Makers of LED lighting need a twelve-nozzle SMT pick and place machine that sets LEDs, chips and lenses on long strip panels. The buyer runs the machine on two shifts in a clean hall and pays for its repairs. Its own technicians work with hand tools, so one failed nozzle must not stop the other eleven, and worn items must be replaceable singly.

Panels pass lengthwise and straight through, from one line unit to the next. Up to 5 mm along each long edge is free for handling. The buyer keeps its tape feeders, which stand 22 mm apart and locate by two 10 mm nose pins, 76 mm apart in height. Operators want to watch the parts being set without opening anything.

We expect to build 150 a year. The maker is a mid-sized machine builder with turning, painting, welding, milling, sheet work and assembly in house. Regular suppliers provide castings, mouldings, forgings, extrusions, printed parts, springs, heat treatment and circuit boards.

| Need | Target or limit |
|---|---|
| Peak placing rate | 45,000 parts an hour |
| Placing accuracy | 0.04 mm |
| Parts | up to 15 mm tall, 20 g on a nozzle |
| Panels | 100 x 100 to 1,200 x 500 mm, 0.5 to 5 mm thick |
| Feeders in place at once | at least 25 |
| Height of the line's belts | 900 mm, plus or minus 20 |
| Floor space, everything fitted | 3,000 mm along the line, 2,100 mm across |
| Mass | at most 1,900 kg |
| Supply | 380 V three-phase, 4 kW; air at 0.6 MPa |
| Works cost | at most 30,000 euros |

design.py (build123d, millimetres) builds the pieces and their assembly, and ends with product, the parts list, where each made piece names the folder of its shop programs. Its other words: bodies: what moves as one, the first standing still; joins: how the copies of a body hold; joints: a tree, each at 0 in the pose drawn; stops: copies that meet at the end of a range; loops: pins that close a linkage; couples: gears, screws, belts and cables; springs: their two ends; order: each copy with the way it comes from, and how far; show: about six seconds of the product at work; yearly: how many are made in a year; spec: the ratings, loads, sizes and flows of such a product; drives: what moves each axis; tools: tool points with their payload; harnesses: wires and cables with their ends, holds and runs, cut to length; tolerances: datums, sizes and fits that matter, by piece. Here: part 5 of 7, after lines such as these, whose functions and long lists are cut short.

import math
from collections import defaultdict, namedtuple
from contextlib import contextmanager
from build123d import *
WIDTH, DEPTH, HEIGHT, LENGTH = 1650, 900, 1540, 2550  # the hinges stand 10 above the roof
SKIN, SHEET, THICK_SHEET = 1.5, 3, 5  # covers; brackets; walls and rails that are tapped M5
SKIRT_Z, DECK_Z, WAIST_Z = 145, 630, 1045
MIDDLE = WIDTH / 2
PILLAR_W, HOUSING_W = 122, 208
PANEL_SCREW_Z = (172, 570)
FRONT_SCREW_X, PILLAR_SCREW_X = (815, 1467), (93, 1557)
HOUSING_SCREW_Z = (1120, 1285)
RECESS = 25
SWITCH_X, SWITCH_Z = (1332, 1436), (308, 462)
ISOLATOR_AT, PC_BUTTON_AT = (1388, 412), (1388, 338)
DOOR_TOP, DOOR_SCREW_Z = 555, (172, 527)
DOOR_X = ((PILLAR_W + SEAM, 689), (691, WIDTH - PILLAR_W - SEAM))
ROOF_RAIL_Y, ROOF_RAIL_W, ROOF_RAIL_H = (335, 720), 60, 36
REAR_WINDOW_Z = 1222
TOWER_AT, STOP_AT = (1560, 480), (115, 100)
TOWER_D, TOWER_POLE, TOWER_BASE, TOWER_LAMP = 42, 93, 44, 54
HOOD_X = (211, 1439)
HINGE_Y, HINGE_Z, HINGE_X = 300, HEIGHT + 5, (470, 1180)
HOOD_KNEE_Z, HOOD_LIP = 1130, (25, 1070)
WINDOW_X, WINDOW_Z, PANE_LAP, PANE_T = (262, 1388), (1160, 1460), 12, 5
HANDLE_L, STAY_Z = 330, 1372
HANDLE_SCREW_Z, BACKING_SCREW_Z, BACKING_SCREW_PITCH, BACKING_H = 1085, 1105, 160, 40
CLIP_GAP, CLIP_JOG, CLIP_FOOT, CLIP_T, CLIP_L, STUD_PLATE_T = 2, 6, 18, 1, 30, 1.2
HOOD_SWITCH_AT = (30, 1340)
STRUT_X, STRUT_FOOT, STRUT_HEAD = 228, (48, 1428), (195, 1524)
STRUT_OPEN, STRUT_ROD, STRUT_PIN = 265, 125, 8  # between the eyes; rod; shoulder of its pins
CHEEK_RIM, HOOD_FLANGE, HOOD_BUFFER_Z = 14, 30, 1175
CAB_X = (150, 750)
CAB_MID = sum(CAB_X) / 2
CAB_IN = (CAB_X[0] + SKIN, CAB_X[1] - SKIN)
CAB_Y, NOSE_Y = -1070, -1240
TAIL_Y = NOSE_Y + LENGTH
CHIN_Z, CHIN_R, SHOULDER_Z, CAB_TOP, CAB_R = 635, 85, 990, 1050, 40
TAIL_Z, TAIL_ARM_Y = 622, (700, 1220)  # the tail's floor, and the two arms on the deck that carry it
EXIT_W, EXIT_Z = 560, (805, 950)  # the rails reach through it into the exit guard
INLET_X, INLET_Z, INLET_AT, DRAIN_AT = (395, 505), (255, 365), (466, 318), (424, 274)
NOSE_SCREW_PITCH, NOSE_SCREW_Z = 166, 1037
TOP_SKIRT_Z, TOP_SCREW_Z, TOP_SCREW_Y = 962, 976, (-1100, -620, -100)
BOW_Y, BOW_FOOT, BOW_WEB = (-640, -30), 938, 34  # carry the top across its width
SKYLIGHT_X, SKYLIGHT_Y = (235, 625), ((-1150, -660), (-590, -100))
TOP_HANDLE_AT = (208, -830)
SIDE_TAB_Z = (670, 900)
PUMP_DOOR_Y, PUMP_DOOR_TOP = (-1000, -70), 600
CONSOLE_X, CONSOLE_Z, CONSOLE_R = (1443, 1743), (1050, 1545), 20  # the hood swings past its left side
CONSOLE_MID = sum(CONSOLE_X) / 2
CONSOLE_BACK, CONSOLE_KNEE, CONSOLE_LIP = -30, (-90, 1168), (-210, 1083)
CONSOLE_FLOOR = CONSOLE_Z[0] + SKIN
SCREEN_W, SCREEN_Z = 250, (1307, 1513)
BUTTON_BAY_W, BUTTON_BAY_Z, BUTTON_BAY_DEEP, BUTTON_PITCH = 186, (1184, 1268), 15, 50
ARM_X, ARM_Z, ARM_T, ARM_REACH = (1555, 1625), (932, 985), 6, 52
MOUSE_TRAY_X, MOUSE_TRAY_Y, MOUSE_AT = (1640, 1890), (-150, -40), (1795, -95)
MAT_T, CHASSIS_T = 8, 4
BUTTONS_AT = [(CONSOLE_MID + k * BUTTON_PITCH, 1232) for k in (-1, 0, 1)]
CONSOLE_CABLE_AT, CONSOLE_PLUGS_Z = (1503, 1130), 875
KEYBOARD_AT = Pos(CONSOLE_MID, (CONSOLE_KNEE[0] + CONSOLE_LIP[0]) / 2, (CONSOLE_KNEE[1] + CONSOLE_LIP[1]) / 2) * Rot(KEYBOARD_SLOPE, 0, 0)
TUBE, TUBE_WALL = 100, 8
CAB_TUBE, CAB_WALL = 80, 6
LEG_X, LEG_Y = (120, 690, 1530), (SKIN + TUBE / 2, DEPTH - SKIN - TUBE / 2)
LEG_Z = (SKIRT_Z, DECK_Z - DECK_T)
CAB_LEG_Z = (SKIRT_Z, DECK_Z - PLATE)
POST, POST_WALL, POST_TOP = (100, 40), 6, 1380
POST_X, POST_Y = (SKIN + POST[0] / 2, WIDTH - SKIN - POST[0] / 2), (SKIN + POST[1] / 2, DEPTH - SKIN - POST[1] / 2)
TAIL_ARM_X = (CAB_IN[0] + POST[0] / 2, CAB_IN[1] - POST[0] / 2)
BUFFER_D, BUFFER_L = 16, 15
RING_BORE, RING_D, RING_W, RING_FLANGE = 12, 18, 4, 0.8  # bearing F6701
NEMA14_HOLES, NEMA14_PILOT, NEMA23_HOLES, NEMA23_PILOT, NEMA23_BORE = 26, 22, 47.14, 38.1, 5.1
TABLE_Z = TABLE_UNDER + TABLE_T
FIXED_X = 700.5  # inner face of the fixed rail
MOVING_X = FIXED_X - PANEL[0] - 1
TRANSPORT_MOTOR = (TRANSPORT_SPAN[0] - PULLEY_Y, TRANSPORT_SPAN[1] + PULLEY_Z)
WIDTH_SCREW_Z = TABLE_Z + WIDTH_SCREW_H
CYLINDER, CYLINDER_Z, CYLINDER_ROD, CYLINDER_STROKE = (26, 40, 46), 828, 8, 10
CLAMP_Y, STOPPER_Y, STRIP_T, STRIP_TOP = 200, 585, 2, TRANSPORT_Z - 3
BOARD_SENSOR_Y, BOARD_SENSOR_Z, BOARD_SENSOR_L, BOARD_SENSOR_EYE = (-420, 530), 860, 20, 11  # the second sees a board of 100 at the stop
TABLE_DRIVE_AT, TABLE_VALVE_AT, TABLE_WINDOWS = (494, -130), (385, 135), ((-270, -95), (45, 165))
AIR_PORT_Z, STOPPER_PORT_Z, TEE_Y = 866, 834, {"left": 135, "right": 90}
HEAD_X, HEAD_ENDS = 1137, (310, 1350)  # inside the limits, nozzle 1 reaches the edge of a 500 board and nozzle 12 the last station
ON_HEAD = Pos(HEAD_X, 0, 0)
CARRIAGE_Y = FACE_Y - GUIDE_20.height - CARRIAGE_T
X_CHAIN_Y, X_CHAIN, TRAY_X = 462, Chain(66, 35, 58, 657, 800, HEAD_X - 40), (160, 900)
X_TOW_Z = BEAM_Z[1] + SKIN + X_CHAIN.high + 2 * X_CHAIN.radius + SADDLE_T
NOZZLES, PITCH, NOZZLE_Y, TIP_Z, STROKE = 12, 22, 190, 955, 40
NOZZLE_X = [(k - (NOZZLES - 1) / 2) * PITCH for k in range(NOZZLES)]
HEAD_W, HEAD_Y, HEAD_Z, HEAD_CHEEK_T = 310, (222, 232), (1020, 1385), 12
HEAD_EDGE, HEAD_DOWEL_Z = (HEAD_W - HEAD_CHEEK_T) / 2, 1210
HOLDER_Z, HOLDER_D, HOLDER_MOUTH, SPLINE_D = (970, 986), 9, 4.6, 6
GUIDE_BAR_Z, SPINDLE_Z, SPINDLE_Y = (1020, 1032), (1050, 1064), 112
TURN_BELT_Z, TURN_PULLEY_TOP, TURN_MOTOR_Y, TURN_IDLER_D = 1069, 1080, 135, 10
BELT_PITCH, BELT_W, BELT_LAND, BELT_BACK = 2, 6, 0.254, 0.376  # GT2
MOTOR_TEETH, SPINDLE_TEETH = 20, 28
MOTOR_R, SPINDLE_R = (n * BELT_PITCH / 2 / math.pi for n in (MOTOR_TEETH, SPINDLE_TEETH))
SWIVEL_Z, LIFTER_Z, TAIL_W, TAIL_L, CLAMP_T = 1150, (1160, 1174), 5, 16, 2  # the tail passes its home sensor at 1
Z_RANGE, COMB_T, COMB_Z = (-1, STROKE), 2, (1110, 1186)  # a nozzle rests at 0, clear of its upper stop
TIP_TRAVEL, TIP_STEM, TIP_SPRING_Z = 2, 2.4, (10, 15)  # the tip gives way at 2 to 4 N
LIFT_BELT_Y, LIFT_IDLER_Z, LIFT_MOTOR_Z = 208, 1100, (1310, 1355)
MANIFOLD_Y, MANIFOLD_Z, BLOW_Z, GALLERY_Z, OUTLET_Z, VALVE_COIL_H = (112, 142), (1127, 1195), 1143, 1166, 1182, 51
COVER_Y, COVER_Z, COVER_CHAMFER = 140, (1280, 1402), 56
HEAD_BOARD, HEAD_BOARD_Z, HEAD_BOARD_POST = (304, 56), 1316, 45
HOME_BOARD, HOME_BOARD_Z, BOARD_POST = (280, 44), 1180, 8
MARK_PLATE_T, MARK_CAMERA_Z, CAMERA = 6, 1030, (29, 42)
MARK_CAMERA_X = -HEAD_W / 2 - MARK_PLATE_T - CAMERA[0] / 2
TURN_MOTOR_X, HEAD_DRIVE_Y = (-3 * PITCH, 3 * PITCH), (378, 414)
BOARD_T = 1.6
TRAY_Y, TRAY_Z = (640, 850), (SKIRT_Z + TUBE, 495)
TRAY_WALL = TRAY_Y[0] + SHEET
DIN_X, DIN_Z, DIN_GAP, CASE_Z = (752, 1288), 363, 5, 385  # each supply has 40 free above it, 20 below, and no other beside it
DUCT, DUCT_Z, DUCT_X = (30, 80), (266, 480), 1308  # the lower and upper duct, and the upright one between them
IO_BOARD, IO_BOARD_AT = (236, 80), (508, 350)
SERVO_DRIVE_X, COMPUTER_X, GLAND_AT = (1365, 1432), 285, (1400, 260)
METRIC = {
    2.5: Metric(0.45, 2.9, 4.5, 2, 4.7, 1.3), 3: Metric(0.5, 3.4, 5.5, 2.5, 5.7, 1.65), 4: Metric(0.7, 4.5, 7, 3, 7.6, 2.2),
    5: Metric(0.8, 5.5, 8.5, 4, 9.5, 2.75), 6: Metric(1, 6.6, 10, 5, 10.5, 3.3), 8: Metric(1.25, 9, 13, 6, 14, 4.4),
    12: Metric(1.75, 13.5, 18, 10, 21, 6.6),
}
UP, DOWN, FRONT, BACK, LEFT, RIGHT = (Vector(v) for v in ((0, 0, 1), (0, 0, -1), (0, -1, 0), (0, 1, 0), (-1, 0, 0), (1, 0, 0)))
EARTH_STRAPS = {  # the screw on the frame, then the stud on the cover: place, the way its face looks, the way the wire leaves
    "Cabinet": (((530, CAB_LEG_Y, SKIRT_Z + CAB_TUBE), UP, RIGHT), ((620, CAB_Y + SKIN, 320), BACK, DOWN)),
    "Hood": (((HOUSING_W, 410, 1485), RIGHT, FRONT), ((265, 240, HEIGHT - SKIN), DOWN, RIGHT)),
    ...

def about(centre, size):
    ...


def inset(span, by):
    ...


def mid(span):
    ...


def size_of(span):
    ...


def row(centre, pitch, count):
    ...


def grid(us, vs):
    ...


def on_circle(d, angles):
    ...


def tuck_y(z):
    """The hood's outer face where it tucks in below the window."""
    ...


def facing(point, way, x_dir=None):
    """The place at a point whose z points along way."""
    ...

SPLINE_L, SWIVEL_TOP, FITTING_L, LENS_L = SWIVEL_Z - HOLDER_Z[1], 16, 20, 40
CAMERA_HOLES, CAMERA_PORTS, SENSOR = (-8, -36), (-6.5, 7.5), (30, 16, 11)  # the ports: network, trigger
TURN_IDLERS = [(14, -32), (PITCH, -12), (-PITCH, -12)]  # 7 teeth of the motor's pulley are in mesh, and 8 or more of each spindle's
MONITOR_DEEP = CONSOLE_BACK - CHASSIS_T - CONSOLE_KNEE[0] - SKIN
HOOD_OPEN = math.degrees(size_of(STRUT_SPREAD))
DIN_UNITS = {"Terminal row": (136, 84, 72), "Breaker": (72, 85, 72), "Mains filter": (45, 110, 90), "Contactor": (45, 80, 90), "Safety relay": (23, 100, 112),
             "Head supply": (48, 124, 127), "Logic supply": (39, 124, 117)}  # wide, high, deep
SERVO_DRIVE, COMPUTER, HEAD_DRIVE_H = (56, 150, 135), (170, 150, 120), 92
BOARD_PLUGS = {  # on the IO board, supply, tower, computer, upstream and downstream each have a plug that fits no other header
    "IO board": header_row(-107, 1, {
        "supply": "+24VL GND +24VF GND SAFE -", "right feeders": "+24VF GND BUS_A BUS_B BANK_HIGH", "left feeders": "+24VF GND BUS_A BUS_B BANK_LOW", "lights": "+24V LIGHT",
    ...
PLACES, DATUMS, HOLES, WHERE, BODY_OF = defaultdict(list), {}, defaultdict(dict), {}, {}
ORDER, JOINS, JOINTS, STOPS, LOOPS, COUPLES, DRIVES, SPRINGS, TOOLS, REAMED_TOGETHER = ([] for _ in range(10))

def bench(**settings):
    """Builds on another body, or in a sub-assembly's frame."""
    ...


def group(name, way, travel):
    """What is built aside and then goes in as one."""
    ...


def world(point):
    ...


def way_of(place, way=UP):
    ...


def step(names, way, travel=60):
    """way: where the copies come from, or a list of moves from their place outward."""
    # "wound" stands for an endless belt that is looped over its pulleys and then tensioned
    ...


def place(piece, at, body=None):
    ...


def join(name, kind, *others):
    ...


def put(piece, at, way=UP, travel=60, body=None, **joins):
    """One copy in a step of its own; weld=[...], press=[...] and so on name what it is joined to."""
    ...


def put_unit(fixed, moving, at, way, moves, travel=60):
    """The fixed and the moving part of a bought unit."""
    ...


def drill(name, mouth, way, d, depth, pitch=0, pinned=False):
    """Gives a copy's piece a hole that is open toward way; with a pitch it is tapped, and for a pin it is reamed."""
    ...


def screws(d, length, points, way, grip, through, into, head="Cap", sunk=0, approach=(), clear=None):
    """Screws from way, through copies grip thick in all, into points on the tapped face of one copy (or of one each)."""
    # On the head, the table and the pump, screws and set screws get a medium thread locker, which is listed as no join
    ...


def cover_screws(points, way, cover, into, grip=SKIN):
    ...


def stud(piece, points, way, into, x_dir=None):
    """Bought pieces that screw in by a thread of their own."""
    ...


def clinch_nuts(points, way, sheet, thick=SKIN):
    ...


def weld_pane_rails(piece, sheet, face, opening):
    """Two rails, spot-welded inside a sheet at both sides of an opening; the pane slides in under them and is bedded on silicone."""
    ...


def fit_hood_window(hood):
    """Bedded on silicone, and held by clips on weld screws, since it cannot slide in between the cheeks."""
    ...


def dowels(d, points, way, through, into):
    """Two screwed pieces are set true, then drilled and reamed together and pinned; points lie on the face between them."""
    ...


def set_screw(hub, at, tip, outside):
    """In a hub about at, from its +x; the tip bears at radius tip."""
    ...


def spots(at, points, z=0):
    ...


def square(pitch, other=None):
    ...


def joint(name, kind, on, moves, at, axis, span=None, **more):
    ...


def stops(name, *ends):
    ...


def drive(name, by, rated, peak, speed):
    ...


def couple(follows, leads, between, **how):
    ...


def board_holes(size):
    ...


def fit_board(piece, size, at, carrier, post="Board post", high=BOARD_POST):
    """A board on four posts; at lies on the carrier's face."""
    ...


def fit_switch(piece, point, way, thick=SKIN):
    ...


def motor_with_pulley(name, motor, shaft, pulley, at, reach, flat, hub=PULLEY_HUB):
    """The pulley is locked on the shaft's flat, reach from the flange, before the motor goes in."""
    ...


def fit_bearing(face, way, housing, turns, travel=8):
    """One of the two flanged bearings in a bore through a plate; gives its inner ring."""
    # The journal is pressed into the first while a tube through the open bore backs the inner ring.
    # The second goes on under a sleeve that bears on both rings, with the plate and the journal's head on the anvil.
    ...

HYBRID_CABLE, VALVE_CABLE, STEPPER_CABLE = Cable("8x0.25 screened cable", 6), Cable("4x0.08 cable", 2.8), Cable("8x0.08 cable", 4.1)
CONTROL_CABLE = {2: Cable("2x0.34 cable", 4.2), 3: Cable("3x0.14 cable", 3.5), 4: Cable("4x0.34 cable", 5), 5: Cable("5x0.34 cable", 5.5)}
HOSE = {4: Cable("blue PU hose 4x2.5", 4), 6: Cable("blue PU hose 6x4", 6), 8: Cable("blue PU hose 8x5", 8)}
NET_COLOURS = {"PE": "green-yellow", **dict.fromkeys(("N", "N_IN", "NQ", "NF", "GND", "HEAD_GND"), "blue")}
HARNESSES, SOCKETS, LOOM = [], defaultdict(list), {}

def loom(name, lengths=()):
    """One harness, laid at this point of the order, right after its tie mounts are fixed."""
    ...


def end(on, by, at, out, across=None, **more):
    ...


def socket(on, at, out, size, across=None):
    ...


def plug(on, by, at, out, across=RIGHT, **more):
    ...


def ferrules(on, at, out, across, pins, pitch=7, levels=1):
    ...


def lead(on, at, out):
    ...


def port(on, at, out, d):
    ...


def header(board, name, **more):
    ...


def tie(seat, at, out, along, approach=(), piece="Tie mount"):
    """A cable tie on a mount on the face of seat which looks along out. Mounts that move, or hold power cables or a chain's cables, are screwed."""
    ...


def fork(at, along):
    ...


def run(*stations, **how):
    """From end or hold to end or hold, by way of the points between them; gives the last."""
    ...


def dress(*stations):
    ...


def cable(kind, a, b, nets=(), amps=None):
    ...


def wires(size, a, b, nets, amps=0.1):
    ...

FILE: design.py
def build_spindles():
    """Twelve spline nuts in their bearings, turned in two groups of six."""
    block_name, shafts, wheels = put("Spindle block", (0, NOZZLE_Y, SPINDLE_Z[1])), [], []
    for n, x in enumerate(NOZZLE_X, 1):
        lower = fit_bearing((x, NOZZLE_Y, SPINDLE_Z[0]), DOWN, block_name, f"sleeve {n}")
        nut, shaft = step([place("Spline nut", (x, NOZZLE_Y, SPINDLE_Z[0]), f"sleeve {n}"), place("Spline shaft", (x, NOZZLE_Y, HOLDER_Z[1]), f"spindle {n}")], DOWN, 120)
        upper = fit_bearing((x, NOZZLE_Y, SPINDLE_Z[1]), UP, block_name, f"sleeve {n}", 100)
        join(nut, "press", lower, upper)
        wheels.append(put("Spindle pulley", (x, NOZZLE_Y, TURN_BELT_Z), UP, 100, f"sleeve {n}"))
        set_screw(wheels[-1], Pos(x, NOZZLE_Y, TURN_PULLEY_TOP - 3.5) * Rot(0, 0, 90), RING_BORE / 2, 10)
        shafts.append(shaft)
        joint(f"turn {n}", "hinge", "head", f"sleeve {n}", (x, NOZZLE_Y, mid(SPINDLE_Z)), UP, (-180, 180) if n % 6 == 1 else None)
        joint(f"spline {n}", "slide", f"sleeve {n}", f"spindle {n}", (x, NOZZLE_Y, mid(SPINDLE_Z)), DOWN, Z_RANGE)
    for g, x in enumerate(TURN_MOTOR_X):
        name, first, flange = f"turn rotor {g + 1}", 6 * g, Pos(x, TURN_MOTOR_Y, SPINDLE_Z[0])
        case, core, wheel = motor_with_pulley(name, "Turn motor", "Turn rotor", "Turn pulley", flange, TURN_BELT_Z - SPINDLE_Z[0], 2)
        screws(3, 18, spots(flange, square(NEMA14_HOLES)), UP, size_of(SPINDLE_Z), [], case, "Flange")
        idlers = {}
        for k, (u, v) in enumerate(TURN_IDLERS):
            body, centre = f"turn idler {len(TURN_IDLERS) * g + k + 1}", (x + u, NOZZLE_Y + v)
            axle, idlers[body] = put_unit("Turn idler axle", "Turn idler", (*centre, TURN_BELT_Z), UP, body, 100)
            screws(3, 16, [(*centre, SPINDLE_Z[1])], UP, 10, [axle], block_name)
            joint(body, "hinge", "head", body, (*centre, TURN_BELT_Z), UP)
        band, leads = put("Turn belt", (x, NOZZLE_Y, TURN_BELT_Z), "wound"), f"turn {first + 1}"
        couple(name, leads, [wheel, wheels[first]], belt=band)
        for k in range(first + 1, first + 6):
            couple(f"turn {k + 1}", leads, [wheels[k], wheels[first]], belt=band)
        for body, idler in idlers.items():
            couple(body, leads, [idler, wheels[first]], belt=band, crossed=True)
        drive(leads, [case, core], 0.1, 0.16, 1800)
    return block_name, shafts


def build_lift(n, x, plate, comb, shaft):
    """The servo, belt and lifter of nozzle n."""
    flange = facing((x, HEAD_Y[1], LIFT_MOTOR_Z[(n - 1) % 2]), FRONT)
    case, core, wheel = motor_with_pulley(f"z rotor {n}", "Lift motor", "Lift rotor", "Motor pulley", flange, HEAD_Y[1] - LIFT_BELT_Y, 3.5)
    screws(4, 12, spots(flange, on_circle(46, (45, 225))), BACK, 5, [case], plate)
    low = facing((x, LIFT_BELT_Y, LIFT_IDLER_Z), FRONT)
    axle, idler = put_unit("Lift idler axle", "Lift idler", low, [FRONT * (COMB_T + 1), UP * 90, FRONT * 40], f"z idler {n}")
    screws(4, 16, [(x, HEAD_Y[0], LIFT_IDLER_Z)], BACK, size_of(HEAD_Y), [], axle, "Flange")
    band = put(("Short lift belt", "Long lift belt")[(n - 1) % 2], low, "wound")
    spring = put("Return spring", (x, NOZZLE_Y, TURN_PULLEY_TOP), UP, 80, f"sleeve {n}")
    with bench(body=f"lifter {n}"):
        lifter = put("Lifter", (x, NOZZLE_Y, LIFTER_Z[0]), FRONT)
        drill(lifter, (x, NOZZLE_Y, LIFTER_Z[1]), UP, 12, size_of(LIFTER_Z), 1)
        step([place("Swivel", (x, NOZZLE_Y, LIFTER_Z[1])), place("Swivel rotor", (x, NOZZLE_Y, SWIVEL_Z), f"spindle {n}")], UP, 40)
        clamp = put("Belt clamp", (x + MOTOR_R + BELT_BACK, LIFT_BELT_Y, mid(LIFTER_Z)), RIGHT, 10)
        screws(2.5, 8, [(x + MOTOR_R - BELT_LAND, y, mid(LIFTER_Z)) for y in about(LIFT_BELT_Y, 11)], RIGHT, BELT_LAND + BELT_BACK + CLAMP_T, [clamp], lifter)
    joint(f"z {n}", "slide", "head", f"lifter {n}", (x, NOZZLE_Y, mid(LIFTER_Z)), DOWN, Z_RANGE)
    joint(f"z idler {n}", "hinge", "head", f"z idler {n}", low.position, FRONT)
    LOOPS.append({"between": [f"spindle {n}", f"lifter {n}"], "at": world((x, NOZZLE_Y, mid(LIFTER_Z))), "axis": UP})
    SPRINGS.append({"copy": spring, "from": [f"sleeve {n}", world((x, NOZZLE_Y, TURN_PULLEY_TOP))], "to": [f"spindle {n}", world((x, NOZZLE_Y, SWIVEL_Z))]})
    couple(f"z rotor {n}", f"z {n}", [lifter, wheel], belt=band, ratio=-360 / (MOTOR_TEETH * BELT_PITCH))
    couple(f"z idler {n}", f"z rotor {n}", [idler, wheel], belt=band)
    stops(f"z {n}", *[(end, lifter, comb) for end in Z_RANGE])
    drive(f"z {n}", [case, core], 25, 75, 1000)


def fit_nozzle(n, at, holder):
    on, moves = f"spindle {n}", f"tip {n}"
    nozzle, spring, tip = step([place("Nozzle", at, on), place("Nozzle spring", at, on), place("Nozzle tip", at, moves)], DOWN, 20)
    join(nozzle, "magnet", holder)
    joint(moves, "slide", on, moves, at + UP * 7, UP, (0, TIP_TRAVEL))
    stops(moves, (0, tip, nozzle), (TIP_TRAVEL, tip, nozzle))
    SPRINGS.append({"copy": spring, "from": [on, world(at + UP * TIP_SPRING_Z[1])], "to": [moves, world(at + UP * TIP_SPRING_Z[0])]})
    TOOLS.append({"on": tip, "at": world(at), "payload_kg": 0.02})


def build_head(cheeks):
    """Built and leak-tested on a bench, then screwed to the carriage."""
    with bench(body="head", frame=ON_HEAD):
        with group("head", [FRONT * 90, UP * 400], 0):
            plate = put("Head plate", (0, HEAD_Y[0], HEAD_Z[0]))
            comb = put("Lifter comb", (0, HEAD_Y[0], COMB_Z[0]), FRONT, 20)
            screws(3, 8, [(x, HEAD_Y[0], z) for x, z in grid(row(0, 4 * PITCH, 4), inset(COMB_Z, 8))], FRONT, COMB_T, [comb], plate, "Button")
            with group("spindles", FRONT, 60):
                block_name, shafts = build_spindles()
            screws(4, 20, [(x, HEAD_Y[0], mid(SPINDLE_Z)) for x in row(0, 3 * PITCH, 5)], BACK, size_of(HEAD_Y), [plate], block_name)
            dowels(4, [(x, HEAD_Y[0], mid(SPINDLE_Z)) for x in about(0, 9 * PITCH)], BACK, plate, block_name)
            with group("guide bar", DOWN, 60):
                bar = put("Guide bar", (0, NOZZLE_Y, GUIDE_BAR_Z[1]))
                for bush in step([place("Guide bush", (x, NOZZLE_Y, GUIDE_BAR_Z[0])) for x in NOZZLE_X], UP):
                    join(bush, "press", bar)
            screws(4, 20, [(x, HEAD_Y[0], mid(GUIDE_BAR_Z)) for x in row(0, 5 * PITCH, 3)], BACK, size_of(HEAD_Y), [plate], bar)
            dowels(4, [(x, HEAD_Y[0], mid(GUIDE_BAR_Z)) for x in about(0, NOZZLES * PITCH)], BACK, plate, bar)  # where all twelve shafts drop by their own weight
            for n, (x, shaft) in enumerate(zip(NOZZLE_X, shafts), 1):
                build_lift(n, x, plate, comb, shaft)
            holders = step([place("Nozzle holder", (x, NOZZLE_Y, HOLDER_Z[0]), f"spindle {n}") for n, x in enumerate(NOZZLE_X, 1)], DOWN, 20)
            for n, (x, holder) in enumerate(zip(NOZZLE_X, holders), 1):
                drill(holder, (x, NOZZLE_Y, HOLDER_Z[1]), UP, 5, 5, METRIC[5].pitch)
                fit_nozzle(n, Vector(x, NOZZLE_Y, TIP_Z), holder)
            at = facing((0, HEAD_Y[1], HOME_BOARD_Z), FRONT)
            posts = stud("Board post", spots(at, board_holes(HOME_BOARD)), BACK, plate)
            board = put("Home board", at * Pos(0, 0, -BOARD_POST - BOARD_T), BACK)
            screws(3, 6, spots(at, board_holes(HOME_BOARD), -BOARD_POST), BACK, BOARD_T, [board], posts)
            wire_head_plate()
            fit_board("Valve board", HEAD_BOARD, facing((0, HEAD_Y[0], HEAD_BOARD_Z), FRONT), plate, "Long board post", HEAD_BOARD_POST)
            posts = stud("Manifold post", [(x, HEAD_Y[0], MANIFOLD_Z[1] - 8) for x in (-HEAD_EDGE, HEAD_EDGE)], FRONT, plate)
            with group("valve manifold", FRONT, 40):
                manifold = put("Manifold", (0, mid(MANIFOLD_Y), GALLERY_Z))
                stud("Gallery plug", [(-HEAD_W / 2, mid(MANIFOLD_Y), GALLERY_Z)], LEFT, manifold)
                stud("Gallery elbow", [(HEAD_W / 2, mid(MANIFOLD_Y), GALLERY_Z)], RIGHT, manifold)
                stud("Blow-off elbow", [(-HEAD_W / 2, mid(MANIFOLD_Y), BLOW_Z)], LEFT, manifold, FRONT)
                stud("Gallery plug", [(HEAD_W / 2, mid(MANIFOLD_Y), BLOW_Z)], RIGHT, manifold)
                stud("Hose fitting", [(x, mid(MANIFOLD_Y), MANIFOLD_Z[1]) for x in NOZZLE_X], UP, manifold)
                valves = step([place("Vacuum valve", (x, MANIFOLD_Y[0], mid(MANIFOLD_Z))) for x in NOZZLE_X], FRONT)
                for x, valve in zip(NOZZLE_X, valves):
                    screws(2.5, 16, [(x, MANIFOLD_Y[0], z) for z in inset(MANIFOLD_Z, 4.5)], FRONT, 11, [valve], manifold)
            screws(5, 40, [(x, MANIFOLD_Y[1], MANIFOLD_Z[1] - 8) for x in (-HEAD_EDGE, HEAD_EDGE)], FRONT, size_of(MANIFOLD_Y), [manifold], posts)
            side = -HEAD_W / 2 - MARK_PLATE_T
            with group("mark camera", LEFT, 40):
                carrier = put("Mark camera plate", (side, NOZZLE_Y, MARK_CAMERA_Z))
                at = facing((MARK_CAMERA_X, NOZZLE_Y, MARK_CAMERA_Z + 5), DOWN, BACK)
                camera = put("Camera", at, LEFT)
                screws(3, 10, [(at * Pos(0, CAMERA[0] / 2, z)).position for z in CAMERA_HOLES], RIGHT, MARK_PLATE_T, [carrier], camera)
                set_screw(put("Ring light", at * Pos(0, 0, LENS_L), DOWN), at * Pos(0, 0, LENS_L - 5), 14, 22)
            screws(4, 16, [(-HEAD_W / 2, mid(HEAD_Y), MARK_CAMERA_Z + v) for v in (10, 50)], LEFT, MARK_PLATE_T, [carrier], plate)
        for x, cheek in zip((-HEAD_EDGE, HEAD_EDGE), cheeks):
            screws(5, 20, [(x, HEAD_Y[1], z) for z in row(1230, 130, 3)], FRONT, size_of(HEAD_Y), [plate], cheek)
            dowels(4, [(x, HEAD_Y[1], HEAD_DOWEL_Z)], FRONT, plate, cheek)
        with group("chain bridge", UP, 120):
            bridge = put("Chain bridge", (0, HEAD_Y[1], HEAD_Z[1]))
            amplifier = put("Head drive", (0, mid(HEAD_DRIVE_Y), HEAD_Z[1]), DOWN)
            screws(4, 10, [(x, mid(HEAD_DRIVE_Y), HEAD_Z[1]) for x in row(0, 120, 3)], UP, SHEET, [bridge], amplifier)
        for x, cheek in zip((-HEAD_EDGE, HEAD_EDGE), cheeks):
            screws(4, 10, [(x, y, HEAD_Z[1]) for y in inset((HEAD_Y[1], CARRIAGE_Y), 11)], UP, SHEET, [bridge], cheek)
        screws(4, 8, [(X_CHAIN.moving - HEAD_X, y, X_TOW_Z) for y in about(X_CHAIN_Y, 44)], UP, SHEET, [bridge], "X chain bracket-1", "Button")
        wire_head()
        cover = put("Head cover", (0, COVER_Y, COVER_Z[0]), FRONT, 100)
        for way in (LEFT, RIGHT):
            screws(3, 8, [(way.X * HEAD_W / 2, mid(HEAD_Y), COVER_Z[0] + v) for v in (24, 48)], way, SKIN, [cover], plate, "Button")


def build_cabinet(member):
    """The shell is TIG-welded at its corners and dressed, then slid on from the front."""
    tab = [(CAB_IN[1], 20, z) for z in inset(SIDE_TAB_Z, 25)]
    lay_earth_strap("Cabinet", member["cabinet cross", 0])
    with group("cabinet shell", FRONT, 1400):
        left = put("Cabinet left side", (CAB_X[0], CAB_Y, SKIRT_Z))
        front = put("Cabinet front", (CAB_MID, CAB_Y, SKIRT_Z), RIGHT, weld=[left])
        recess = put("Inlet recess", (mid(INLET_X), CAB_Y, mid(INLET_Z)), BACK, weld=[front])
        nose = put("Nose", (CAB_MID, NOSE_Y, CHIN_Z), RIGHT, weld=[left])
        bows = [put("Top bow", (CAB_MID, y, BOW_FOOT), RIGHT, weld=[left]) for y in BOW_Y]
        right = put("Cabinet right side", (CAB_X[1], CAB_Y, SKIRT_Z), RIGHT, weld=[front, nose, *bows])
        fit_earth_stud("Cabinet", front)
        nuts = clinch_nuts(tab, LEFT, right)
        put("Air inlet", facing((INLET_AT[0], CAB_Y + RECESS, INLET_AT[1]), FRONT), FRONT)
        put("Inlet nut", facing((INLET_AT[0], CAB_Y + RECESS + SKIN, INLET_AT[1]), BACK), BACK)
    for k, z in enumerate((PANEL_SCREW_Z[0] + 6, PANEL_SCREW_Z[1] + 20)):
        cover_screws([(x, CAB_Y + SKIN, z) for x in about(CAB_MID, 80)], FRONT, front, member["cabinet cross", k])
        cover_screws([(CAB_IN[0], PUMP_DOOR_Y[1] + 25, z)], LEFT, left, member["cabinet rail", 0, k])
    cover_screws(tab, RIGHT, "Bay side wall-1", nuts, SHEET + SKIN)
    ahead = [(x, NOSE_Y + 2 * SKIN, NOSE_SCREW_Z) for x in row(CAB_MID, NOSE_SCREW_PITCH, 4)]
    beside = [(CAB_IN[0] + SKIN, y, TOP_SCREW_Z) for y in TOP_SCREW_Y]
    with group("cabinet top", UP, 120):
        top = put("Cabinet top", (CAB_MID, NOSE_Y, CAB_TOP))
        nuts = clinch_nuts(ahead, BACK, top), clinch_nuts(beside, RIGHT, top)
        centres = [Vector(mid(SKYLIGHT_X), mid(y), CAB_TOP - SKIN) for y in SKYLIGHT_Y]
        for centre in centres:
            weld_pane_rails("Skylight rail", top, facing(centre, DOWN), size_of(SKYLIGHT_X))
        for centre in centres:
            put("Skylight", centre, BACK, 280 - centre.Y, glue=[top])
        handle = put("Top handle", (*TOP_HANDLE_AT, CAB_TOP))
        screws(5, 10, [(TOP_HANDLE_AT[0], y, CAB_TOP) for y in about(TOP_HANDLE_AT[1], 104)], DOWN, SKIN + CLIP_T, ["Skylight rail-2", top], handle, "Button")
    cover_screws(ahead, FRONT, nose, nuts[0], 2 * SKIN)
    cover_screws(beside, LEFT, left, nuts[1], 2 * SKIN)


def build_covers(member):
    """Gives the roof and its front rail."""
    faces = ((SKIN, FRONT), (DEPTH - SKIN, BACK))
    walls = []
    for i, (side, way) in enumerate((("Left", LEFT), ("Right", RIGHT))):
        panel = put(side + " panel", (i * WIDTH, 0, SKIRT_Z), way, 200)
        for j, (y, out) in enumerate(faces):
            cover_screws([(PILLAR_SCREW_X[i], y, z) for z in PANEL_SCREW_Z], out, panel, member["leg", 2 * i, j])
        cover_screws([(POST_X[i], DEPTH - SKIN, WAIST_Z - 40)], BACK, panel, member["post", i, 1])
        inner = WIDTH - HOUSING_W if i else HOUSING_W
        with group(side.lower() + " housing", UP, 520):
            band = put(side + " housing", (i * WIDTH, 0, WAIST_Z))
            put("Housing side", (i * (WIDTH - SKIN), 0, WAIST_Z), way, weld=[band])
            walls.append(put("Housing wall", (inner + i * THICK_SHEET, 0, WAIST_Z), -way, weld=[band]))
            put("Long strut post", facing((inner, *STRUT_FOOT), -way), -way, weld=walls[-1:])
            stud("Buffer", [(inner, CHEEK_RIM + BUFFER_D / 2, HOOD_BUFFER_Z)], -way, walls[-1])
            if i:
                put("Grommet", facing((CONSOLE_CABLE_AT[0], SKIN, CONSOLE_CABLE_AT[1]), FRONT), FRONT, 10)
                foot = Pos(*TOWER_AT, HEIGHT)
                tiers = [place(piece, foot * Pos(0, 0, TOWER_POLE + TOWER_BASE + k * TOWER_LAMP)) for k, piece in enumerate(("Green lamp", "Amber lamp", "Red lamp", "Tower cap"))]
                pole = step([place("Tower pole", foot), *tiers], UP)[0]
                screws(4, 6, spots(foot, on_circle(44, (0, 120, 240))), DOWN, SKIN, [band], pole, "Button")
            else:
                fit_switch("Stop button", (*STOP_AT, HEIGHT), UP)
                switch = put("Hood switch", (inner, *HOOD_SWITCH_AT), RIGHT)
                screws(4, 12, [(inner, HOOD_SWITCH_AT[0], z) for z in about(HOOD_SWITCH_AT[1], 22)], RIGHT, 8, [switch], walls[0], sunk=4)
                drill(walls[0], (inner, *HOOD_SWITCH_AT), RIGHT, 12, THICK_SHEET)
        cover_screws([(POST_X[i], DEPTH - SKIN, z) for z in HOUSING_SCREW_Z], BACK, band, member["post", i, 1])
    lay_earth_strap("Hood", walls[0])
    rails = step([place("Roof rail", (MIDDLE, y, HEIGHT - SKIN)) for y in ROOF_RAIL_Y], UP)
    for (rail, y), (wall, x, way) in grid(zip(rails, ROOF_RAIL_Y), list(zip(walls, inset((0, WIDTH), HOUSING_W), (RIGHT, LEFT)))):
        cover_screws([(x, v, HEIGHT - 26) for v in about(y, 22)], way, rail, wall, THICK_SHEET)
    arms = step([place("Tail arm", Pos(x, mid(TAIL_ARM_Y), DECK_Z + POST[1] / 2) * Rot(0, 180 * k, 0)) for k, x in enumerate(TAIL_ARM_X)], BACK, 220)
    for x, arm in zip(TAIL_ARM_X, arms):
        screws(8, 60, [(x, y, DECK_Z) for y in inset((TAIL_ARM_Y[0], DEPTH), 30)], UP, POST[1], [arm], "Deck-1")
    flanges = [(x, TAIL_Y - SKIN, z) for x, z in grid(row(CAB_MID, 240, 3), inset(EXIT_Z, -15))]
    with group("roof and tail", BACK, 700):
        roof = put("Roof", (MIDDLE, DEPTH, HEIGHT))
        tail = put("Tail cover", (CAB_MID, DEPTH, TAIL_Z), BACK, weld=[roof])
        nuts = clinch_nuts(flanges, FRONT, put("Tail end", (CAB_MID, TAIL_Y, TAIL_Z), BACK, 430, weld=[tail]))
        weld_pane_rails("Window rail", roof, facing((MIDDLE, DEPTH - SKIN, REAR_WINDOW_Z), FRONT, UP), size_of(WINDOW_Z))
        put("Window", (MIDDLE, DEPTH - SKIN - PANE_T, REAR_WINDOW_Z), RIGHT, WIDTH, glue=[roof])
    screws(5, 8, [(x, ROOF_RAIL_Y[1], HEIGHT - SKIN) for x in row(MIDDLE, 500, 3)], UP, SKIN, [roof], rails[1], "Button")
    for i in (0, 1):
        cover_screws([(u, DEPTH - SKIN, PANEL_SCREW_Z[1] + 4) for u in inset(LEG_X[i:], TUBE)], BACK, roof, member["rail", i, 1, 1])
    for x, way, arm in zip(CAB_IN, (LEFT, RIGHT), arms):
        cover_screws([(x, y, DECK_Z + POST[1] / 2) for y in inset((DEPTH, TAIL_ARM_Y[1]), 40)], way, tail, arm)
    with group("exit guard", BACK, 60):
        guard = put("Exit guard", (CAB_MID, TAIL_Y, mid(EXIT_Z)))
        for x, way in zip(about(CAB_MID, EXIT_W + SKIN), (LEFT, RIGHT)):
            put("Exit guard side", (x, TAIL_Y, mid(EXIT_Z)), way, weld=[guard])
    cover_screws(flanges, BACK, guard, nuts, 2 * SKIN)
    return roof, rails[0]


def build_hood(roof, rail):
    leaves = [[(u, HINGE_Y - 20, HEIGHT - SKIN) for u in about(x, 54)] for x in HINGE_X]
    buffers, sides = [f"Buffer-{len(PLACES['Buffer']) - k}" for k in (1, 0)], (RIGHT, LEFT)
    eyes, struts = [(Vector(x, *STRUT_FOOT), Vector(x, *STRUT_HEAD)) for x in inset((0, WIDTH), STRUT_X)], []
    along = (eyes[0][1] - eyes[0][0]).normalized()

    def pin(eye, way, seat):
        drill(seat, eye - way * STRUT_PIN / 2, way, 5, 10.5, METRIC[5].pitch)
        put("Shoulder screw", facing(eye + way * STRUT_PIN / 2, way), [way * 25, BACK * (70 - eye.Y), RIGHT * (910 - eye.X), DOWN * (eye.Z - 1000)], body=BODY_OF[seat])

    for n, ((foot, head), way) in enumerate(zip(eyes, sides), 1):
        struts.append(step([place("Gas spring rod", facing(foot, along), f"strut rod {n}"), place("Gas spring tube", facing(head, -along), f"strut tube {n}")], way, 30))
        pin(foot, way, f"Long strut post-{n}")
    with bench(body="hood"), group("hood", [UP * 35, FRONT * 350], 0):
        hood, cheeks, posts = put("Hood", (MIDDLE, HINGE_Y, HINGE_Z)), [], []
        for x, face, way in zip((HOOD_X[0], HOOD_X[1] - SHEET), inset(HOOD_X, SHEET), sides):
            cheeks.append(put("Hood cheek", (x, HINGE_Y, HINGE_Z), -way, weld=[hood]))
            posts.append(put("Short strut post", facing((face, *STRUT_HEAD), way), way, weld=cheeks[-1:]))
        fit_earth_stud("Hood", hood)
        nuts = [clinch_nuts(points, DOWN, hood) for points in leaves]
        put("Hood magnet", (HOOD_X[0] + SHEET, CHEEK_RIM - 3, HOOD_SWITCH_AT[1]), RIGHT, 15, glue=cheeks[:1])
        fit_hood_window(hood)
        for piece, face, way, cheek in zip(("Left window stay", "Right window stay"), inset(HOOD_X, SHEET), sides, cheeks):
            screws(3, 6, [(face, y, STAY_Z + 108) for y in (32, 56)], way, SHEET, [put(piece, (face, SKIN + PANE_T, STAY_Z), BACK)], cheek, "Button")
        inward, z = Vector(0, HOOD_KNEE_Z - HOOD_LIP[1], HOOD_LIP[0]).normalized(), mid((HANDLE_SCREW_Z, BACKING_SCREW_Z))
        backing = put("Handle backing", facing(Vector(MIDDLE, tuck_y(z), z) + inward * SKIN, inward), inward, 20)
        screws(5, 8, [Vector(x, tuck_y(BACKING_SCREW_Z), BACKING_SCREW_Z) + inward * SKIN for x in about(MIDDLE, BACKING_SCREW_PITCH)], -inward, SKIN, [hood], backing, "Button")
        handle = put("Hood handle", (MIDDLE, 0, HOOD_LIP[1]), FRONT)
        screws(4, 10, [(x, tuck_y(HANDLE_SCREW_Z), HANDLE_SCREW_Z) for x in row(MIDDLE, 130, 3)], inward, SKIN + SHEET, [backing, hood], handle, "Button")
    for x, points, pair in zip(HINGE_X, leaves, nuts):
        fixed, moving = put_unit("Hinge fixed leaf", "Hinge moving leaf", (x, HINGE_Y, HINGE_Z), UP, "hood")
        screws(5, 10, [(u, HINGE_Y + 20, z) for u, _, z in points], UP, SKIN + 2.5, [fixed, roof], rail, "Button")
        cover_screws(points, UP, moving, pair, SKIN + 2.5)
    joint("hood", "hinge", "frame", "hood", (MIDDLE, HINGE_Y, HINGE_Z), LEFT, (0, HOOD_OPEN))
    for n, ((foot, head), way, post) in enumerate(zip(eyes, sides, posts), 1):
        pin(head, way, post)
        joint(f"strut pivot {n}", "hinge", "frame", f"strut rod {n}", foot, LEFT)
        joint(f"strut {n}", "slide", f"strut rod {n}", f"strut tube {n}", foot, along, (0, STRUT_OPEN - (head - foot).length))
        LOOPS.append({"between": [f"strut tube {n}", "hood"], "at": head, "axis": LEFT})
    stops("hood", (0, cheeks[0], buffers[0]), (HOOD_OPEN, *struts[0]))

def build_console(member):
    post, arm = member["post", 1, 0], put("Console arm", (mid(ARM_X), 0, ARM_Z[0]), FRONT)
    screws(6, 16, [(x, SKIN, ARM_Z[0] + 18) for x in inset(ARM_X, 15)], FRONT, ARM_T + SKIN, [arm, "Right panel-1"], post, "Button")
    ties = [(POST_X[1] + 25, z) for z in HOUSING_SCREW_Z]
    spacers = step([place("Console spacer", facing((x, 0, z), FRONT)) for x, z in ties], FRONT)
    with group("console chassis", FRONT, 200):
        chassis = put("Console chassis", (CONSOLE_MID, CONSOLE_BACK, CONSOLE_FLOOR))
        put("Chassis grommet", facing((CONSOLE_CABLE_AT[0], CONSOLE_BACK, CONSOLE_CABLE_AT[1]), FRONT), FRONT, 10)
        at = Pos(CONSOLE_MID, CONSOLE_KNEE[0] + SKIN, mid(SCREEN_Z))
        monitor = step([place("Monitor", at), place("Screen", at)], FRONT)[0]
        screws(4, 10, spots(facing(at.position + BACK * MONITOR_DEEP, BACK), square(100)), BACK, CHASSIS_T, [chassis], monitor)  # VESA 100
    for (x, z), spacer in zip(ties, spacers):
        screws(6, 45, [(x, SKIN, z)], FRONT, SKIN + CHASSIS_T - CONSOLE_BACK, [chassis, spacer, "Right housing-1"], post)
    screws(6, 10, [(x, -ARM_REACH - 62, CONSOLE_FLOOR) for x in inset(ARM_X, 15)], UP, CHASSIS_T, [chassis], arm, "Button")
    tray_name = put("Mouse tray", (CONSOLE_X[1], mid(MOUSE_TRAY_Y), CONSOLE_FLOOR), DOWN)
    under = [(x, y, CONSOLE_FLOOR) for x, y in grid(inset((MOUSE_TRAY_X[0], CONSOLE_X[1]), 20), inset(MOUSE_TRAY_Y, 20))]
    screws(4, 10, under, DOWN, THICK_SHEET, [tray_name], chassis, "Button")
    wire_covers(member)
    with group("console shell", FRONT, 200):
        rim = put("Console rim", (CONSOLE_MID, CONSOLE_BACK, CONSOLE_FLOOR))
        face = put("Console face", (CONSOLE_MID, *CONSOLE_KNEE), FRONT, weld=[rim])
        put("Button recess", (CONSOLE_MID, CONSOLE_KNEE[0], mid(BUTTON_BAY_Z)), BACK, weld=[face])
        for piece, (x, z) in zip(("Start button", "Halt button", "Steel button"), BUTTONS_AT):
            fit_switch(piece, (x, CONSOLE_KNEE[0] + BUTTON_BAY_DEEP, z), FRONT)
        keyboard = put("Keyboard", KEYBOARD_AT, way_of(KEYBOARD_AT), 20)
        screws(4, 6, spots(KEYBOARD_AT, [(-100, 15), (100, 15)]), -way_of(KEYBOARD_AT), SKIN, [face], keyboard, "Button")
    xs = inset(CONSOLE_X, 50)
    screws(4, 6, [(x, CONSOLE_LIP[0] + 18, CONSOLE_FLOOR) for x in xs], DOWN, SKIN, [face], chassis, "Button")
    screws(4, 6, [(x, CONSOLE_BACK - 22, CONSOLE_Z[1] - SKIN) for x in xs], UP, SKIN, [rim], chassis, "Button")
    mat = put("Mouse mat", (CONSOLE_X[1], mid(MOUSE_TRAY_Y), CONSOLE_FLOOR), glue=[tray_name])
    put("Mouse", (*MOUSE_AT, CONSOLE_FLOOR + MAT_T), rests=[mat])


def hang_door(piece, at, way, rail):
    lay_earth_strap(piece, rail)
    with group(piece.lower(), way, 60):
        door = put(piece, at)
        fit_earth_stud(piece, door)
    return door


def close_base(member):
    lay_earth_strap("Front panel", member["rail", 1, 0, 0])
    with group("front panel", FRONT, 120):
        panel = put("Front panel", (CAB_X[1], 0, SKIRT_Z))
        recess = put("Switch recess", (mid(SWITCH_X), 0, mid(SWITCH_Z)), BACK, weld=[panel])
        fit_earth_stud("Front panel", panel)
        at = facing((ISOLATOR_AT[0], RECESS, ISOLATOR_AT[1]), FRONT)
        front = step([place("Isolator plate", at), place("Isolator knob", at)], FRONT)[0]
        screws(3, 12, spots(at, square(50, 54), -SKIN), FRONT, 3 + SKIN, [front, recess], put("Isolator block", at, BACK), "Button", 2)
        fit_switch("Steel button", (PC_BUTTON_AT[0], RECESS, PC_BUTTON_AT[1]), FRONT)
    for k, z in enumerate(PANEL_SCREW_Z):
        cover_screws([(x, SKIN, z) for x in FRONT_SCREW_X], FRONT, panel, member["rail", 1, 0, k])
    for i, (door, x) in enumerate(zip(("Control door", "Power door"), DOOR_X)):
        name = hang_door(door, (mid(x), DEPTH, SKIRT_Z), BACK, member["rail", i, 1, 0])
        for k, z in enumerate(DOOR_SCREW_Z):
            cover_screws([(u, DEPTH - SKIN, z) for u in inset(LEG_X[i:], TUBE)], BACK, name, member["rail", i, 1, k])
    name = hang_door("Pump door", (CAB_X[0], mid(PUMP_DOOR_Y), SKIRT_Z), LEFT, member["cabinet rail", 0, 0])
    for k, z in enumerate(inset(CAB_LEG_Z, CAB_TUBE / 2)):
        cover_screws([(CAB_IN[0], y, z) for y in inset(PUMP_DOOR_Y, 60)], LEFT, name, member["cabinet rail", 0, k])


# ================================================================ Wiring
# Supply 3 x 380 V + N + PE, 4 kW: gland, isolator, terminals, breaker C10, filter, contactors K1 and K2 in series.
#   220 V behind K2, for torque only: X servo drive (L1, 3 A), Y servo drive (L2, 4.5 A), head supply (L3, 2.5 A).
#   220 V before K1: both servo drives' control supplies, the logic and feeder supplies, and the vacuum pump (L3, 2 A).
#   48 V, 10 A, head supply: the head drive's power stages, for 12 lift servos and 2 turn steppers.
#   24 V, 10 A, logic supply: computer, monitor, safety relay, the IO board (sensors, buttons, tower, three fans, camera lights, line sockets),
#     and the control side of the head drive (encoders, valve board, home board) and of the table drive (air valves, board sensors).
#   24 V through the safety relay (SAFE), 3 A: the table drive's power stages, for transport and width.
#   24 V, 10 A, feeder supply: both backplanes, by way of the IO board, whose fifth pin tells each which half of the bank it is.
# A fuse terminal T 4 A guards each branch: computer, monitor, IO board, head control, table control, table motors, feeders and pump.
# The supply's earth is screwed to the frame beside the gland. From the frame it goes to the earth bar, which has a wire to each unit, and by a strap
#   to the cabinet, the hood, the front panel and each door; fixed covers earth through masked screw seats.
# Air, 0.6 MPa: inlet, filter and regulator, table valves, cylinders; 30 kPa: second regulator, X chain, blow-off gallery.
# Vacuum: pump, X chain, gallery, twelve valves, swivels, hollow shafts, nozzles. A valve that shuts its vacuum gives a puff of blow-off air.
# Both stop buttons and the hood switch lie in series in the two channels of the safety relay. It drops SAFE at once, on which the drives brake,
#   and K1 and K2 after 0.2 s. Field bus, encoders, vacuum and board clamps stay on, so the job goes on after a reset.
# The X drive's compare output triggers the part camera as each nozzle passes over it.
# No axis has a brake: X and Y are level, and a spring lifts each nozzle. The field bus runs computer, Y, X, head, and computer, table.
DECK_UNDER, RAIL_UNDER_Z = LEG_Z[1], LEG_Z[1] - TUBE
TERMINAL_Y, CASE_TOP = TRAY_WALL + 28, CASE_Z + COMPUTER[1] / 2
TERMINALS = ["computer", "IO board", "table", "stop button", "hood switch", "pump", "earth", "bay stop", "monitor", "reset", "head logic", "head", "isolator"]
COMPUTER_PORTS = {"button": "pluggable 3.81 2", "table": "RJ45", "part camera": "RJ45", "video": "HDMI", "touch": "USB-A", "keyboard": "USB-A",
                  "mark camera": "RJ45", "drives": "RJ45", "supply": "pluggable 3.81 2", "IO board": "pluggable 3.81 3"}
DRIVE_PORTS = {"motor": ("pluggable 5.08 4", 0, 50), "encoder": ("D-sub 9", 0, 80), "bus in": ("RJ45", -12, 112), "bus out": ("RJ45", 12, 112), "compare": ("JST PH 3", 0, 129)}
LANES = ["Drive bus", "X signals", "Beam sensors", "Table", "Stop circuit", "Console", "Pump", "Y motor", "Feeders", "Bay", "Computer button", "X power"]
MOTOR_NETS, STEPPER_NETS, ENCODER_NETS = "U V W PE", "A+ A- B+ B-", "+5V GND A /A B /B Z /Z"


def io_nets(name):
    return [net for net in BOARD_PLUGS["IO board"][name].nets if net]


def under_deck(x, y, along):
    deck, z = ("Deck-1", DECK_UNDER) if y > 0 else ("Cabinet deck-1", CAB_LEG_Z[1])
    by_rear_door = [DOWN * 80, BACK * (mid(TRAY_Y) - y), DOWN * 100, BACK * 300]
    return tie(deck, (x, y, z), DOWN, along, by_rear_door if y > 0 and abs(x - IO_BOARD_AT[0]) < IO_BOARD[0] / 2 else [DOWN * 120], "Large tie mount")


def lane_y():
    return TRAY_Y[0] - 50 - 30 * LANES.index(LOOM["name"])


def lane(member, along):
    """Each harness that crosses between the bays has its own tie under the middle cross rail."""
    return tie(member["cross", 1, 1], (LEG_X[1], lane_y(), RAIL_UNDER_Z), DOWN, along, [DOWN * 30, RIGHT * 120])


def into_cabinet(member, x, along=FRONT):
    return tie(member["rail", 0, 0, 1], (x, LEG_Y[0], RAIL_UNDER_Z), DOWN, along)


def round_the_rail(member, i, y):
    """Under an outer cross rail, and up its outer face through the deck."""
    x, out = LEG_X[i], RIGHT * (i - 1)
    below = tie(member["cross", i, 1], (x + 25 * out.X, y + 170, RAIL_UNDER_Z), DOWN, FRONT)
    beside = tie(member["cross", i, 1], (x + TUBE / 2 * out.X, y, DECK_UNDER - 30), out, UP, [out * 25, BACK * 120])
    return (x - 50 * out.X, y + 290, RAIL_UNDER_Z - 14), below, (x + 62 * out.X, y + 60, RAIL_UNDER_Z - 4), beside, (x + 70 * out.X, y - 4, DECK_Z)


def over_wall(name, x, y):
    """An end on a tray, and the points that lead its cable up and forward over the tray's wall."""
    return name, (x, y - 5, TRAY_Z[1] + 25), (x, y - 55, TRAY_Z[1] + 65)


def terminal(name, cores):
    x = row(WHERE["Terminal row-1"].position.X, 10, len(TERMINALS))[TERMINALS.index(name)]
    return over_wall(ferrules("Terminal row-1", (x, TERMINAL_Y, DIN_Z + DIN_UNITS["Terminal row"][1] / 2), UP, BACK, cores), x, TERMINAL_Y)


def computer(name):
    x, y = row(COMPUTER_X, 16, len(COMPUTER_PORTS))[list(COMPUTER_PORTS).index(name)], TRAY_WALL + (60, 100)[list(COMPUTER_PORTS).index(name) % 2 == 0]
    return over_wall(plug("Computer-1", COMPUTER_PORTS[name], (x, y, CASE_TOP), UP, BACK), x, y)


def io_board(name, **more):
    return over_wall(header("IO board-1", name, **more), IO_BOARD_AT[0] - BOARD_PLUGS["IO board"][name].x, TRAY_WALL + 20)


def servo_drive(axis, name):
    (by, u, v), n = DRIVE_PORTS[name], "YX".index(axis)
    return over_wall(plug(f"Servo drive-{n + 1}", by, (SERVO_DRIVE_X[n] + u, TRAY_WALL + v, CASE_TOP), UP), SERVO_DRIVE_X[n] + u, TRAY_WALL + v)


def branch(*stations):
    """A run from an end to a hold; gives the end."""
    run(*stations)
    return stations[0]


def lay_earth_strap(cover, seat):
    """Screwed to the frame before its cover goes on, and put on the cover's stud as that closes."""
    (foot, face, out), (point, way, leaves) = EARTH_STRAPS[cover]
    screw = screws(5, 8, [foot], face, 1, [], seat, "Button")[0]
    with loom(cover + " earth"):
        first = end(screw, "ring M5", foot, out, face)
        last = end(f"Earth stud-{list(EARTH_STRAPS).index(cover) + 1}", "ring M5", Vector(point) + way, leaves, way)
        wires("2.5 mm2", first, run(first, last), "PE", 0)


def fit_earth_stud(cover, sheet):
    point, way, _ = EARTH_STRAPS[cover][1]
    put("Earth stud", facing(point, way), way, 15, weld=[sheet])
    put("Earth nut", facing(Vector(point) + way * 2, way), way, 12)


def wire_power_tray():
    """Single wires with ferrules, in the ducts. Each wire has its own clamp: phases, neutral, earth and 0 V go out from bars in the terminal row."""
    units = {name: ("Terminal row-1", DOWN, x) for name, x in zip(("dc", "stop", "mains", "phases", "neutral", "earth"), row(0, 22, 6))}
    units |= {"Y drive": ("Servo drive-1", DOWN, 0), "X drive": ("Servo drive-2", DOWN, 0)}
    for name, unit, inlet in (("breaker", "Breaker-1", DOWN), ("filter", "Mains filter-1", UP), ("logic", "Logic supply-1", DOWN), ("feeder", "Logic supply-2", DOWN),
                              ("relay", "Safety relay-1", DOWN), ("K1", "Contactor-1", DOWN), ("K2", "Contactor-2", UP), ("head", "Head supply-1", DOWN)):
        units |= {name + " in": (unit, inlet, 0), name + " out": (unit, -inlet, 0)}
    loads = "logic in, feeder in, head in, Y drive, X drive"
    circuit = [  # nets, from, to each of, amps
        ("L1 L2 L3 N", "mains", "breaker in", 7), ("L1Q L2Q L3Q NQ", "breaker out", "filter in", 7), ("L1F L2F L3F", "phases", "filter out, K1 in", 7),
        ("PE", "earth", "filter in, " + loads, 0), ("NF", "neutral", "filter out, " + loads, 5), ("NF", "neutral", "Y drive, X drive", 0.2),
        ("L1F", "phases", "logic in, X drive", 1.2), ("L2F", "phases", "feeder in, Y drive", 1.2), ("L1K L2K L3K", "K1 out", "K2 in", 5),
        ("L1S", "K2 out", "X drive", 3), ("L2S", "K2 out", "Y drive", 4.5), ("L3S", "K2 out", "head in", 2.5), ("+48V HEAD_GND", "head out", "dc", 8),
        ("+24VL", "dc", "logic out, relay out", 7), ("+24VF", "feeder out", "dc", 3), ("GND", "dc", "logic out, feeder out", 7), ("GND", "dc", "relay out, K1 out, K2 in", 0.2),
        ("SAFE", "relay out", "dc", 3), ("K1_COIL", "relay out", "K1 out", 0.2), ("K2_COIL", "relay out", "K2 in", 0.2), ("S11 S12 S21 S22 S34", "relay in", "stop", 0.1),
        ("S33", "relay in", "K1 in", 0.1), ("K1_OPEN", "K1 out", "K2 in", 0.1), ("K2_OPEN", "K2 out", "stop", 0.1)]
    links = [(net, a, b, amps) for nets, a, others, amps in circuit for b, net in grid(others.split(", "), nets.split())]
    ends, xs, taken = {}, {}, defaultdict(int)
    for name, (unit, out, offset) in units.items():
        wide, high, _ = DIN_UNITS.get(unit[:-2], SERVO_DRIVE)
        pins, at = sum(name in link[1:3] for link in links), WHERE[unit].position + RIGHT * offset + out * high / 2
        across, pitch, levels = (RIGHT, 5.2, 3) if unit == "Terminal row-1" else (RIGHT, (wide - 6) // pins, 1) if wide > 30 else (BACK, 40 // pins, 1)
        ends[name], xs[name] = ferrules(unit, (at.X, TERMINAL_Y + 16 * ("drive" in name), at.Z), out, across, pins, pitch, levels), at.X
    for net, a, b, amps in links:
        taken[a], taken[b] = taken[a] + 1, taken[b] + 1
        size = f"{2.5 if amps > 7 else 1.5 if amps > 1 or net in ('NF', 'PE') else 0.5} mm2 {NET_COLOURS.get(net, 'black' if net[0] == 'L' else 'red')}"
        LOOM["wires"].append([net, f"{ends[a]}.{taken[a]}", f"{ends[b]}.{taken[b]}", size, amps])
    corner = fork((DUCT_X, TERMINAL_Y, DUCT_Z[0] + 45), UP)
    for duct_name, z, out in (("Lower duct-1", DUCT_Z[0], DOWN), ("Upper duct-1", DUCT_Z[1], UP)):
        socket(duct_name, (DUCT_X, TERMINAL_Y + 2, z - out.Z * DUCT[0] / 2), -out, (DUCT[0] + 4, 46, 1.5))
        for way in (LEFT, RIGHT):
            names = sorted((n for n in units if units[n][1] == out and (xs[n] - DUCT_X) * way.X > 0), key=lambda n: xs[n] * way.X)
            before, inside = [corner, (DUCT_X, TERMINAL_Y, z)], "Upright duct-1" if out == UP else duct_name
            for name in names:
                socket(duct_name, (xs[name], TERMINAL_Y + 2, z - out.Z * DUCT[0] / 2), -out, (24, 46, 1.5))  # a finger is broken out
                if name != names[-1]:
                    before, inside = [run(*before, fork((xs[name] - 20 * way.X, TERMINAL_Y, z), way), **{"in": inside})], duct_name
                dress(*before, (xs[name], LOOM["ends"][ends[name]]["at"].Y, z), ends[name])


def wire_conveyor():
    """In the table's frame."""
    (x, y), (valve_x, valve_y), plate, z, low = TABLE_DRIVE_AT, TABLE_VALVE_AT, "Table plate-1", TABLE_Z + 14, TABLE_Z + 8
    edge, inner, outlets = FIXED_X - 10.5, 668, iter(row(y, 15, 5))

    def feed(hub, load, nets, amps=0.1):
        v = next(outlets)
        outlet = plug("Table drive-1", f"JST XH {len(nets.split())}", (x + 62, v, z), RIGHT, BACK)
        cable(CONTROL_CABLE[len(nets.split())], branch(outlet, hub), load, nets, amps)

    with loom("Conveyor front"):
        hub, motor = tie(plate, (x + 135, y - 21, TABLE_Z), UP, RIGHT), (TRANSPORT_MOTOR[0] + 28, TRANSPORT_MOTOR[1])
        front = run(hub, (edge - 12, y - 42, low), tie(plate, (edge, -350, TABLE_Z), UP, FRONT))
        feed(hub, run(front, (edge, -385, low), (657, -455, motor[1]), lead("Conveyor motor-2", (657, *motor), BACK)), STEPPER_NETS, 1.8)
        feed(hub, run(front, lead("Board sensor-1", (edge, BOARD_SENSOR_Y[0], BOARD_SENSOR_Z), DOWN)), "+24V GND ENTRY")
    with loom("Conveyor rear"):
        hub = tie(plate, (x + 135, y + 14, TABLE_Z), UP, RIGHT)
        middle = run(hub, (inner - 8, y + 28, low), tie(plate, (inner, 50, TABLE_Z), UP, BACK))
        feed(hub, run(middle, (edge - 2, 230, low), tie(plate, (edge, 350, TABLE_Z), UP, BACK), (edge - 6, 405, 825),
                      tie("Fixed rail-1", (FIXED_X, 465, BOARD_SENSOR_Z + 3), LEFT, BACK, [LEFT * 60]),
                      lead("Board sensor-2", (edge, BOARD_SENSOR_Y[1] - 11, BOARD_SENSOR_Z + 3), FRONT)), "+24V GND EXIT")
        feed(hub, run(middle, (inner - 25, 85, low), tie(plate, (580, 62, TABLE_Z), UP, LEFT), tie(plate, (430, 62, TABLE_Z), UP, LEFT),
                      plug("Table valve-1", "JST PH 3", (valve_x, valve_y - 29, z), FRONT)), "+24V CLAMP STOP")
        feed(hub, run(middle, (682, 84, z + 6), lead("Conveyor motor-1", (696, 28, WIDTH_SCREW_Z), BACK)), STEPPER_NETS, 1.8)
    outlets = {name: ("Table valve-1", (valve_x + 20, valve_y + v, z), RIGHT, 4) for name, v in (("right", -20), ("left", 0), ("stopper", 20))}
    for n, (name, face, side) in enumerate((("left", MOVING_X, RIGHT), ("right", FIXED_X, LEFT))):
        tee, v = f"Air tee-{n + 1}", TEE_Y[name]
        with loom(f"Air to the {name} rail"):
            way = [tie(plate, (600, v, TABLE_Z), UP, RIGHT)] if n else [(575, v, z), (605, v, mid((z, AIR_PORT_Z))), (575, v, AIR_PORT_Z)]
            source = port(*outlets[name])
            cable(HOSE[4], source, run(source, *way, port(tee, (face + 19 * side.X, v, AIR_PORT_Z), side, 4)))
        for k, way in enumerate((FRONT, BACK), 2 * n + 1):
            with loom(f"Air to clamp {k}"):
                u = face + side.X * CYLINDER[0] / 2
                source = port(tee, (u, v + 6 * way.Y, AIR_PORT_Z), way, 4)
                cable(HOSE[4], source, run(source, port(f"Air cylinder-{k}", (u, way.Y * (CLAMP_Y - CYLINDER[1] / 2), AIR_PORT_Z), -way, 4)))
    with loom("Air to the stopper"):
        source, ties = port(*outlets["stopper"]), [tie("Fixed rail-1", (FIXED_X, v, w), LEFT, BACK, [LEFT * 60]) for v, w in ((260, 818), (470, STOPPER_PORT_Z))]
        cable(HOSE[4], source, run(source, tie(plate, (600, valve_y + 28, TABLE_Z), UP, RIGHT), *ties,
                                   port("Air cylinder-5", (FIXED_X - CYLINDER[0] / 2, STOPPER_Y - CYLINDER[1] / 2, STOPPER_PORT_Z), FRONT, 4)))


def on_drive(by, x, z, **more):
    return plug("Head drive-1", by, (x, HEAD_DRIVE_Y[0], z), FRONT, **more)


def wire_head_plate():
    """What the carriage will hide is wired on the bench."""
    low, past_motors = mid((GUIDE_BAR_Z[1], SPINDLE_Z[0])), HEAD_EDGE - 14
    for n, (x, way, u, y, z) in enumerate(zip(TURN_MOTOR_X, (LEFT, RIGHT), (104, 128), (262, 250), (1313, 1326)), 1):
        with loom(f"Turn motor {n}"):
            motor, beside, behind = lead(f"Turn motor-{n}", (x + 17.5 * way.X, TURN_MOTOR_Y, low), way), x + 2 * PITCH * way.X, HEAD_Y[1] + 7
            drill("Head plate-1", (beside, HEAD_Y[1], low), BACK, 12, size_of(HEAD_Y))
            across = [tie("Head plate-1", (PITCH, HEAD_Y[1], low), BACK, RIGHT)] if n == 1 else []
            hold = dress(motor, (beside, TURN_MOTOR_Y, low), (beside, behind, low), *across, (u, behind, low), tie("Head plate-1", (u, HEAD_Y[1], 1080), BACK, UP))
            outlet = on_drive("JST PH 8", past_motors, z, after="@chain bridge")
            cable(STEPPER_CABLE, motor, dress(hold, (u, behind, 1100), (u, y, 1140), (past_motors, y, 1270), (past_motors, y, z), outlet), amps=0.8)  # sold with its lead and plug: A+, A-, B+, B-, +5V, GND, DATA, /DATA
    with loom("Home board"):
        board, entry, y = header("Home board-1", "drive"), BOARD_PLUGS["Home board"]["drive"], HEAD_Y[1] + 6
        wires("AWG28", board, dress(board, (entry.x, y, 1230), (126, y, 1260), (126, y, 1300), on_drive("JST PH 5", 126, 1300, after="@chain bridge")), entry.nets, 0.2)
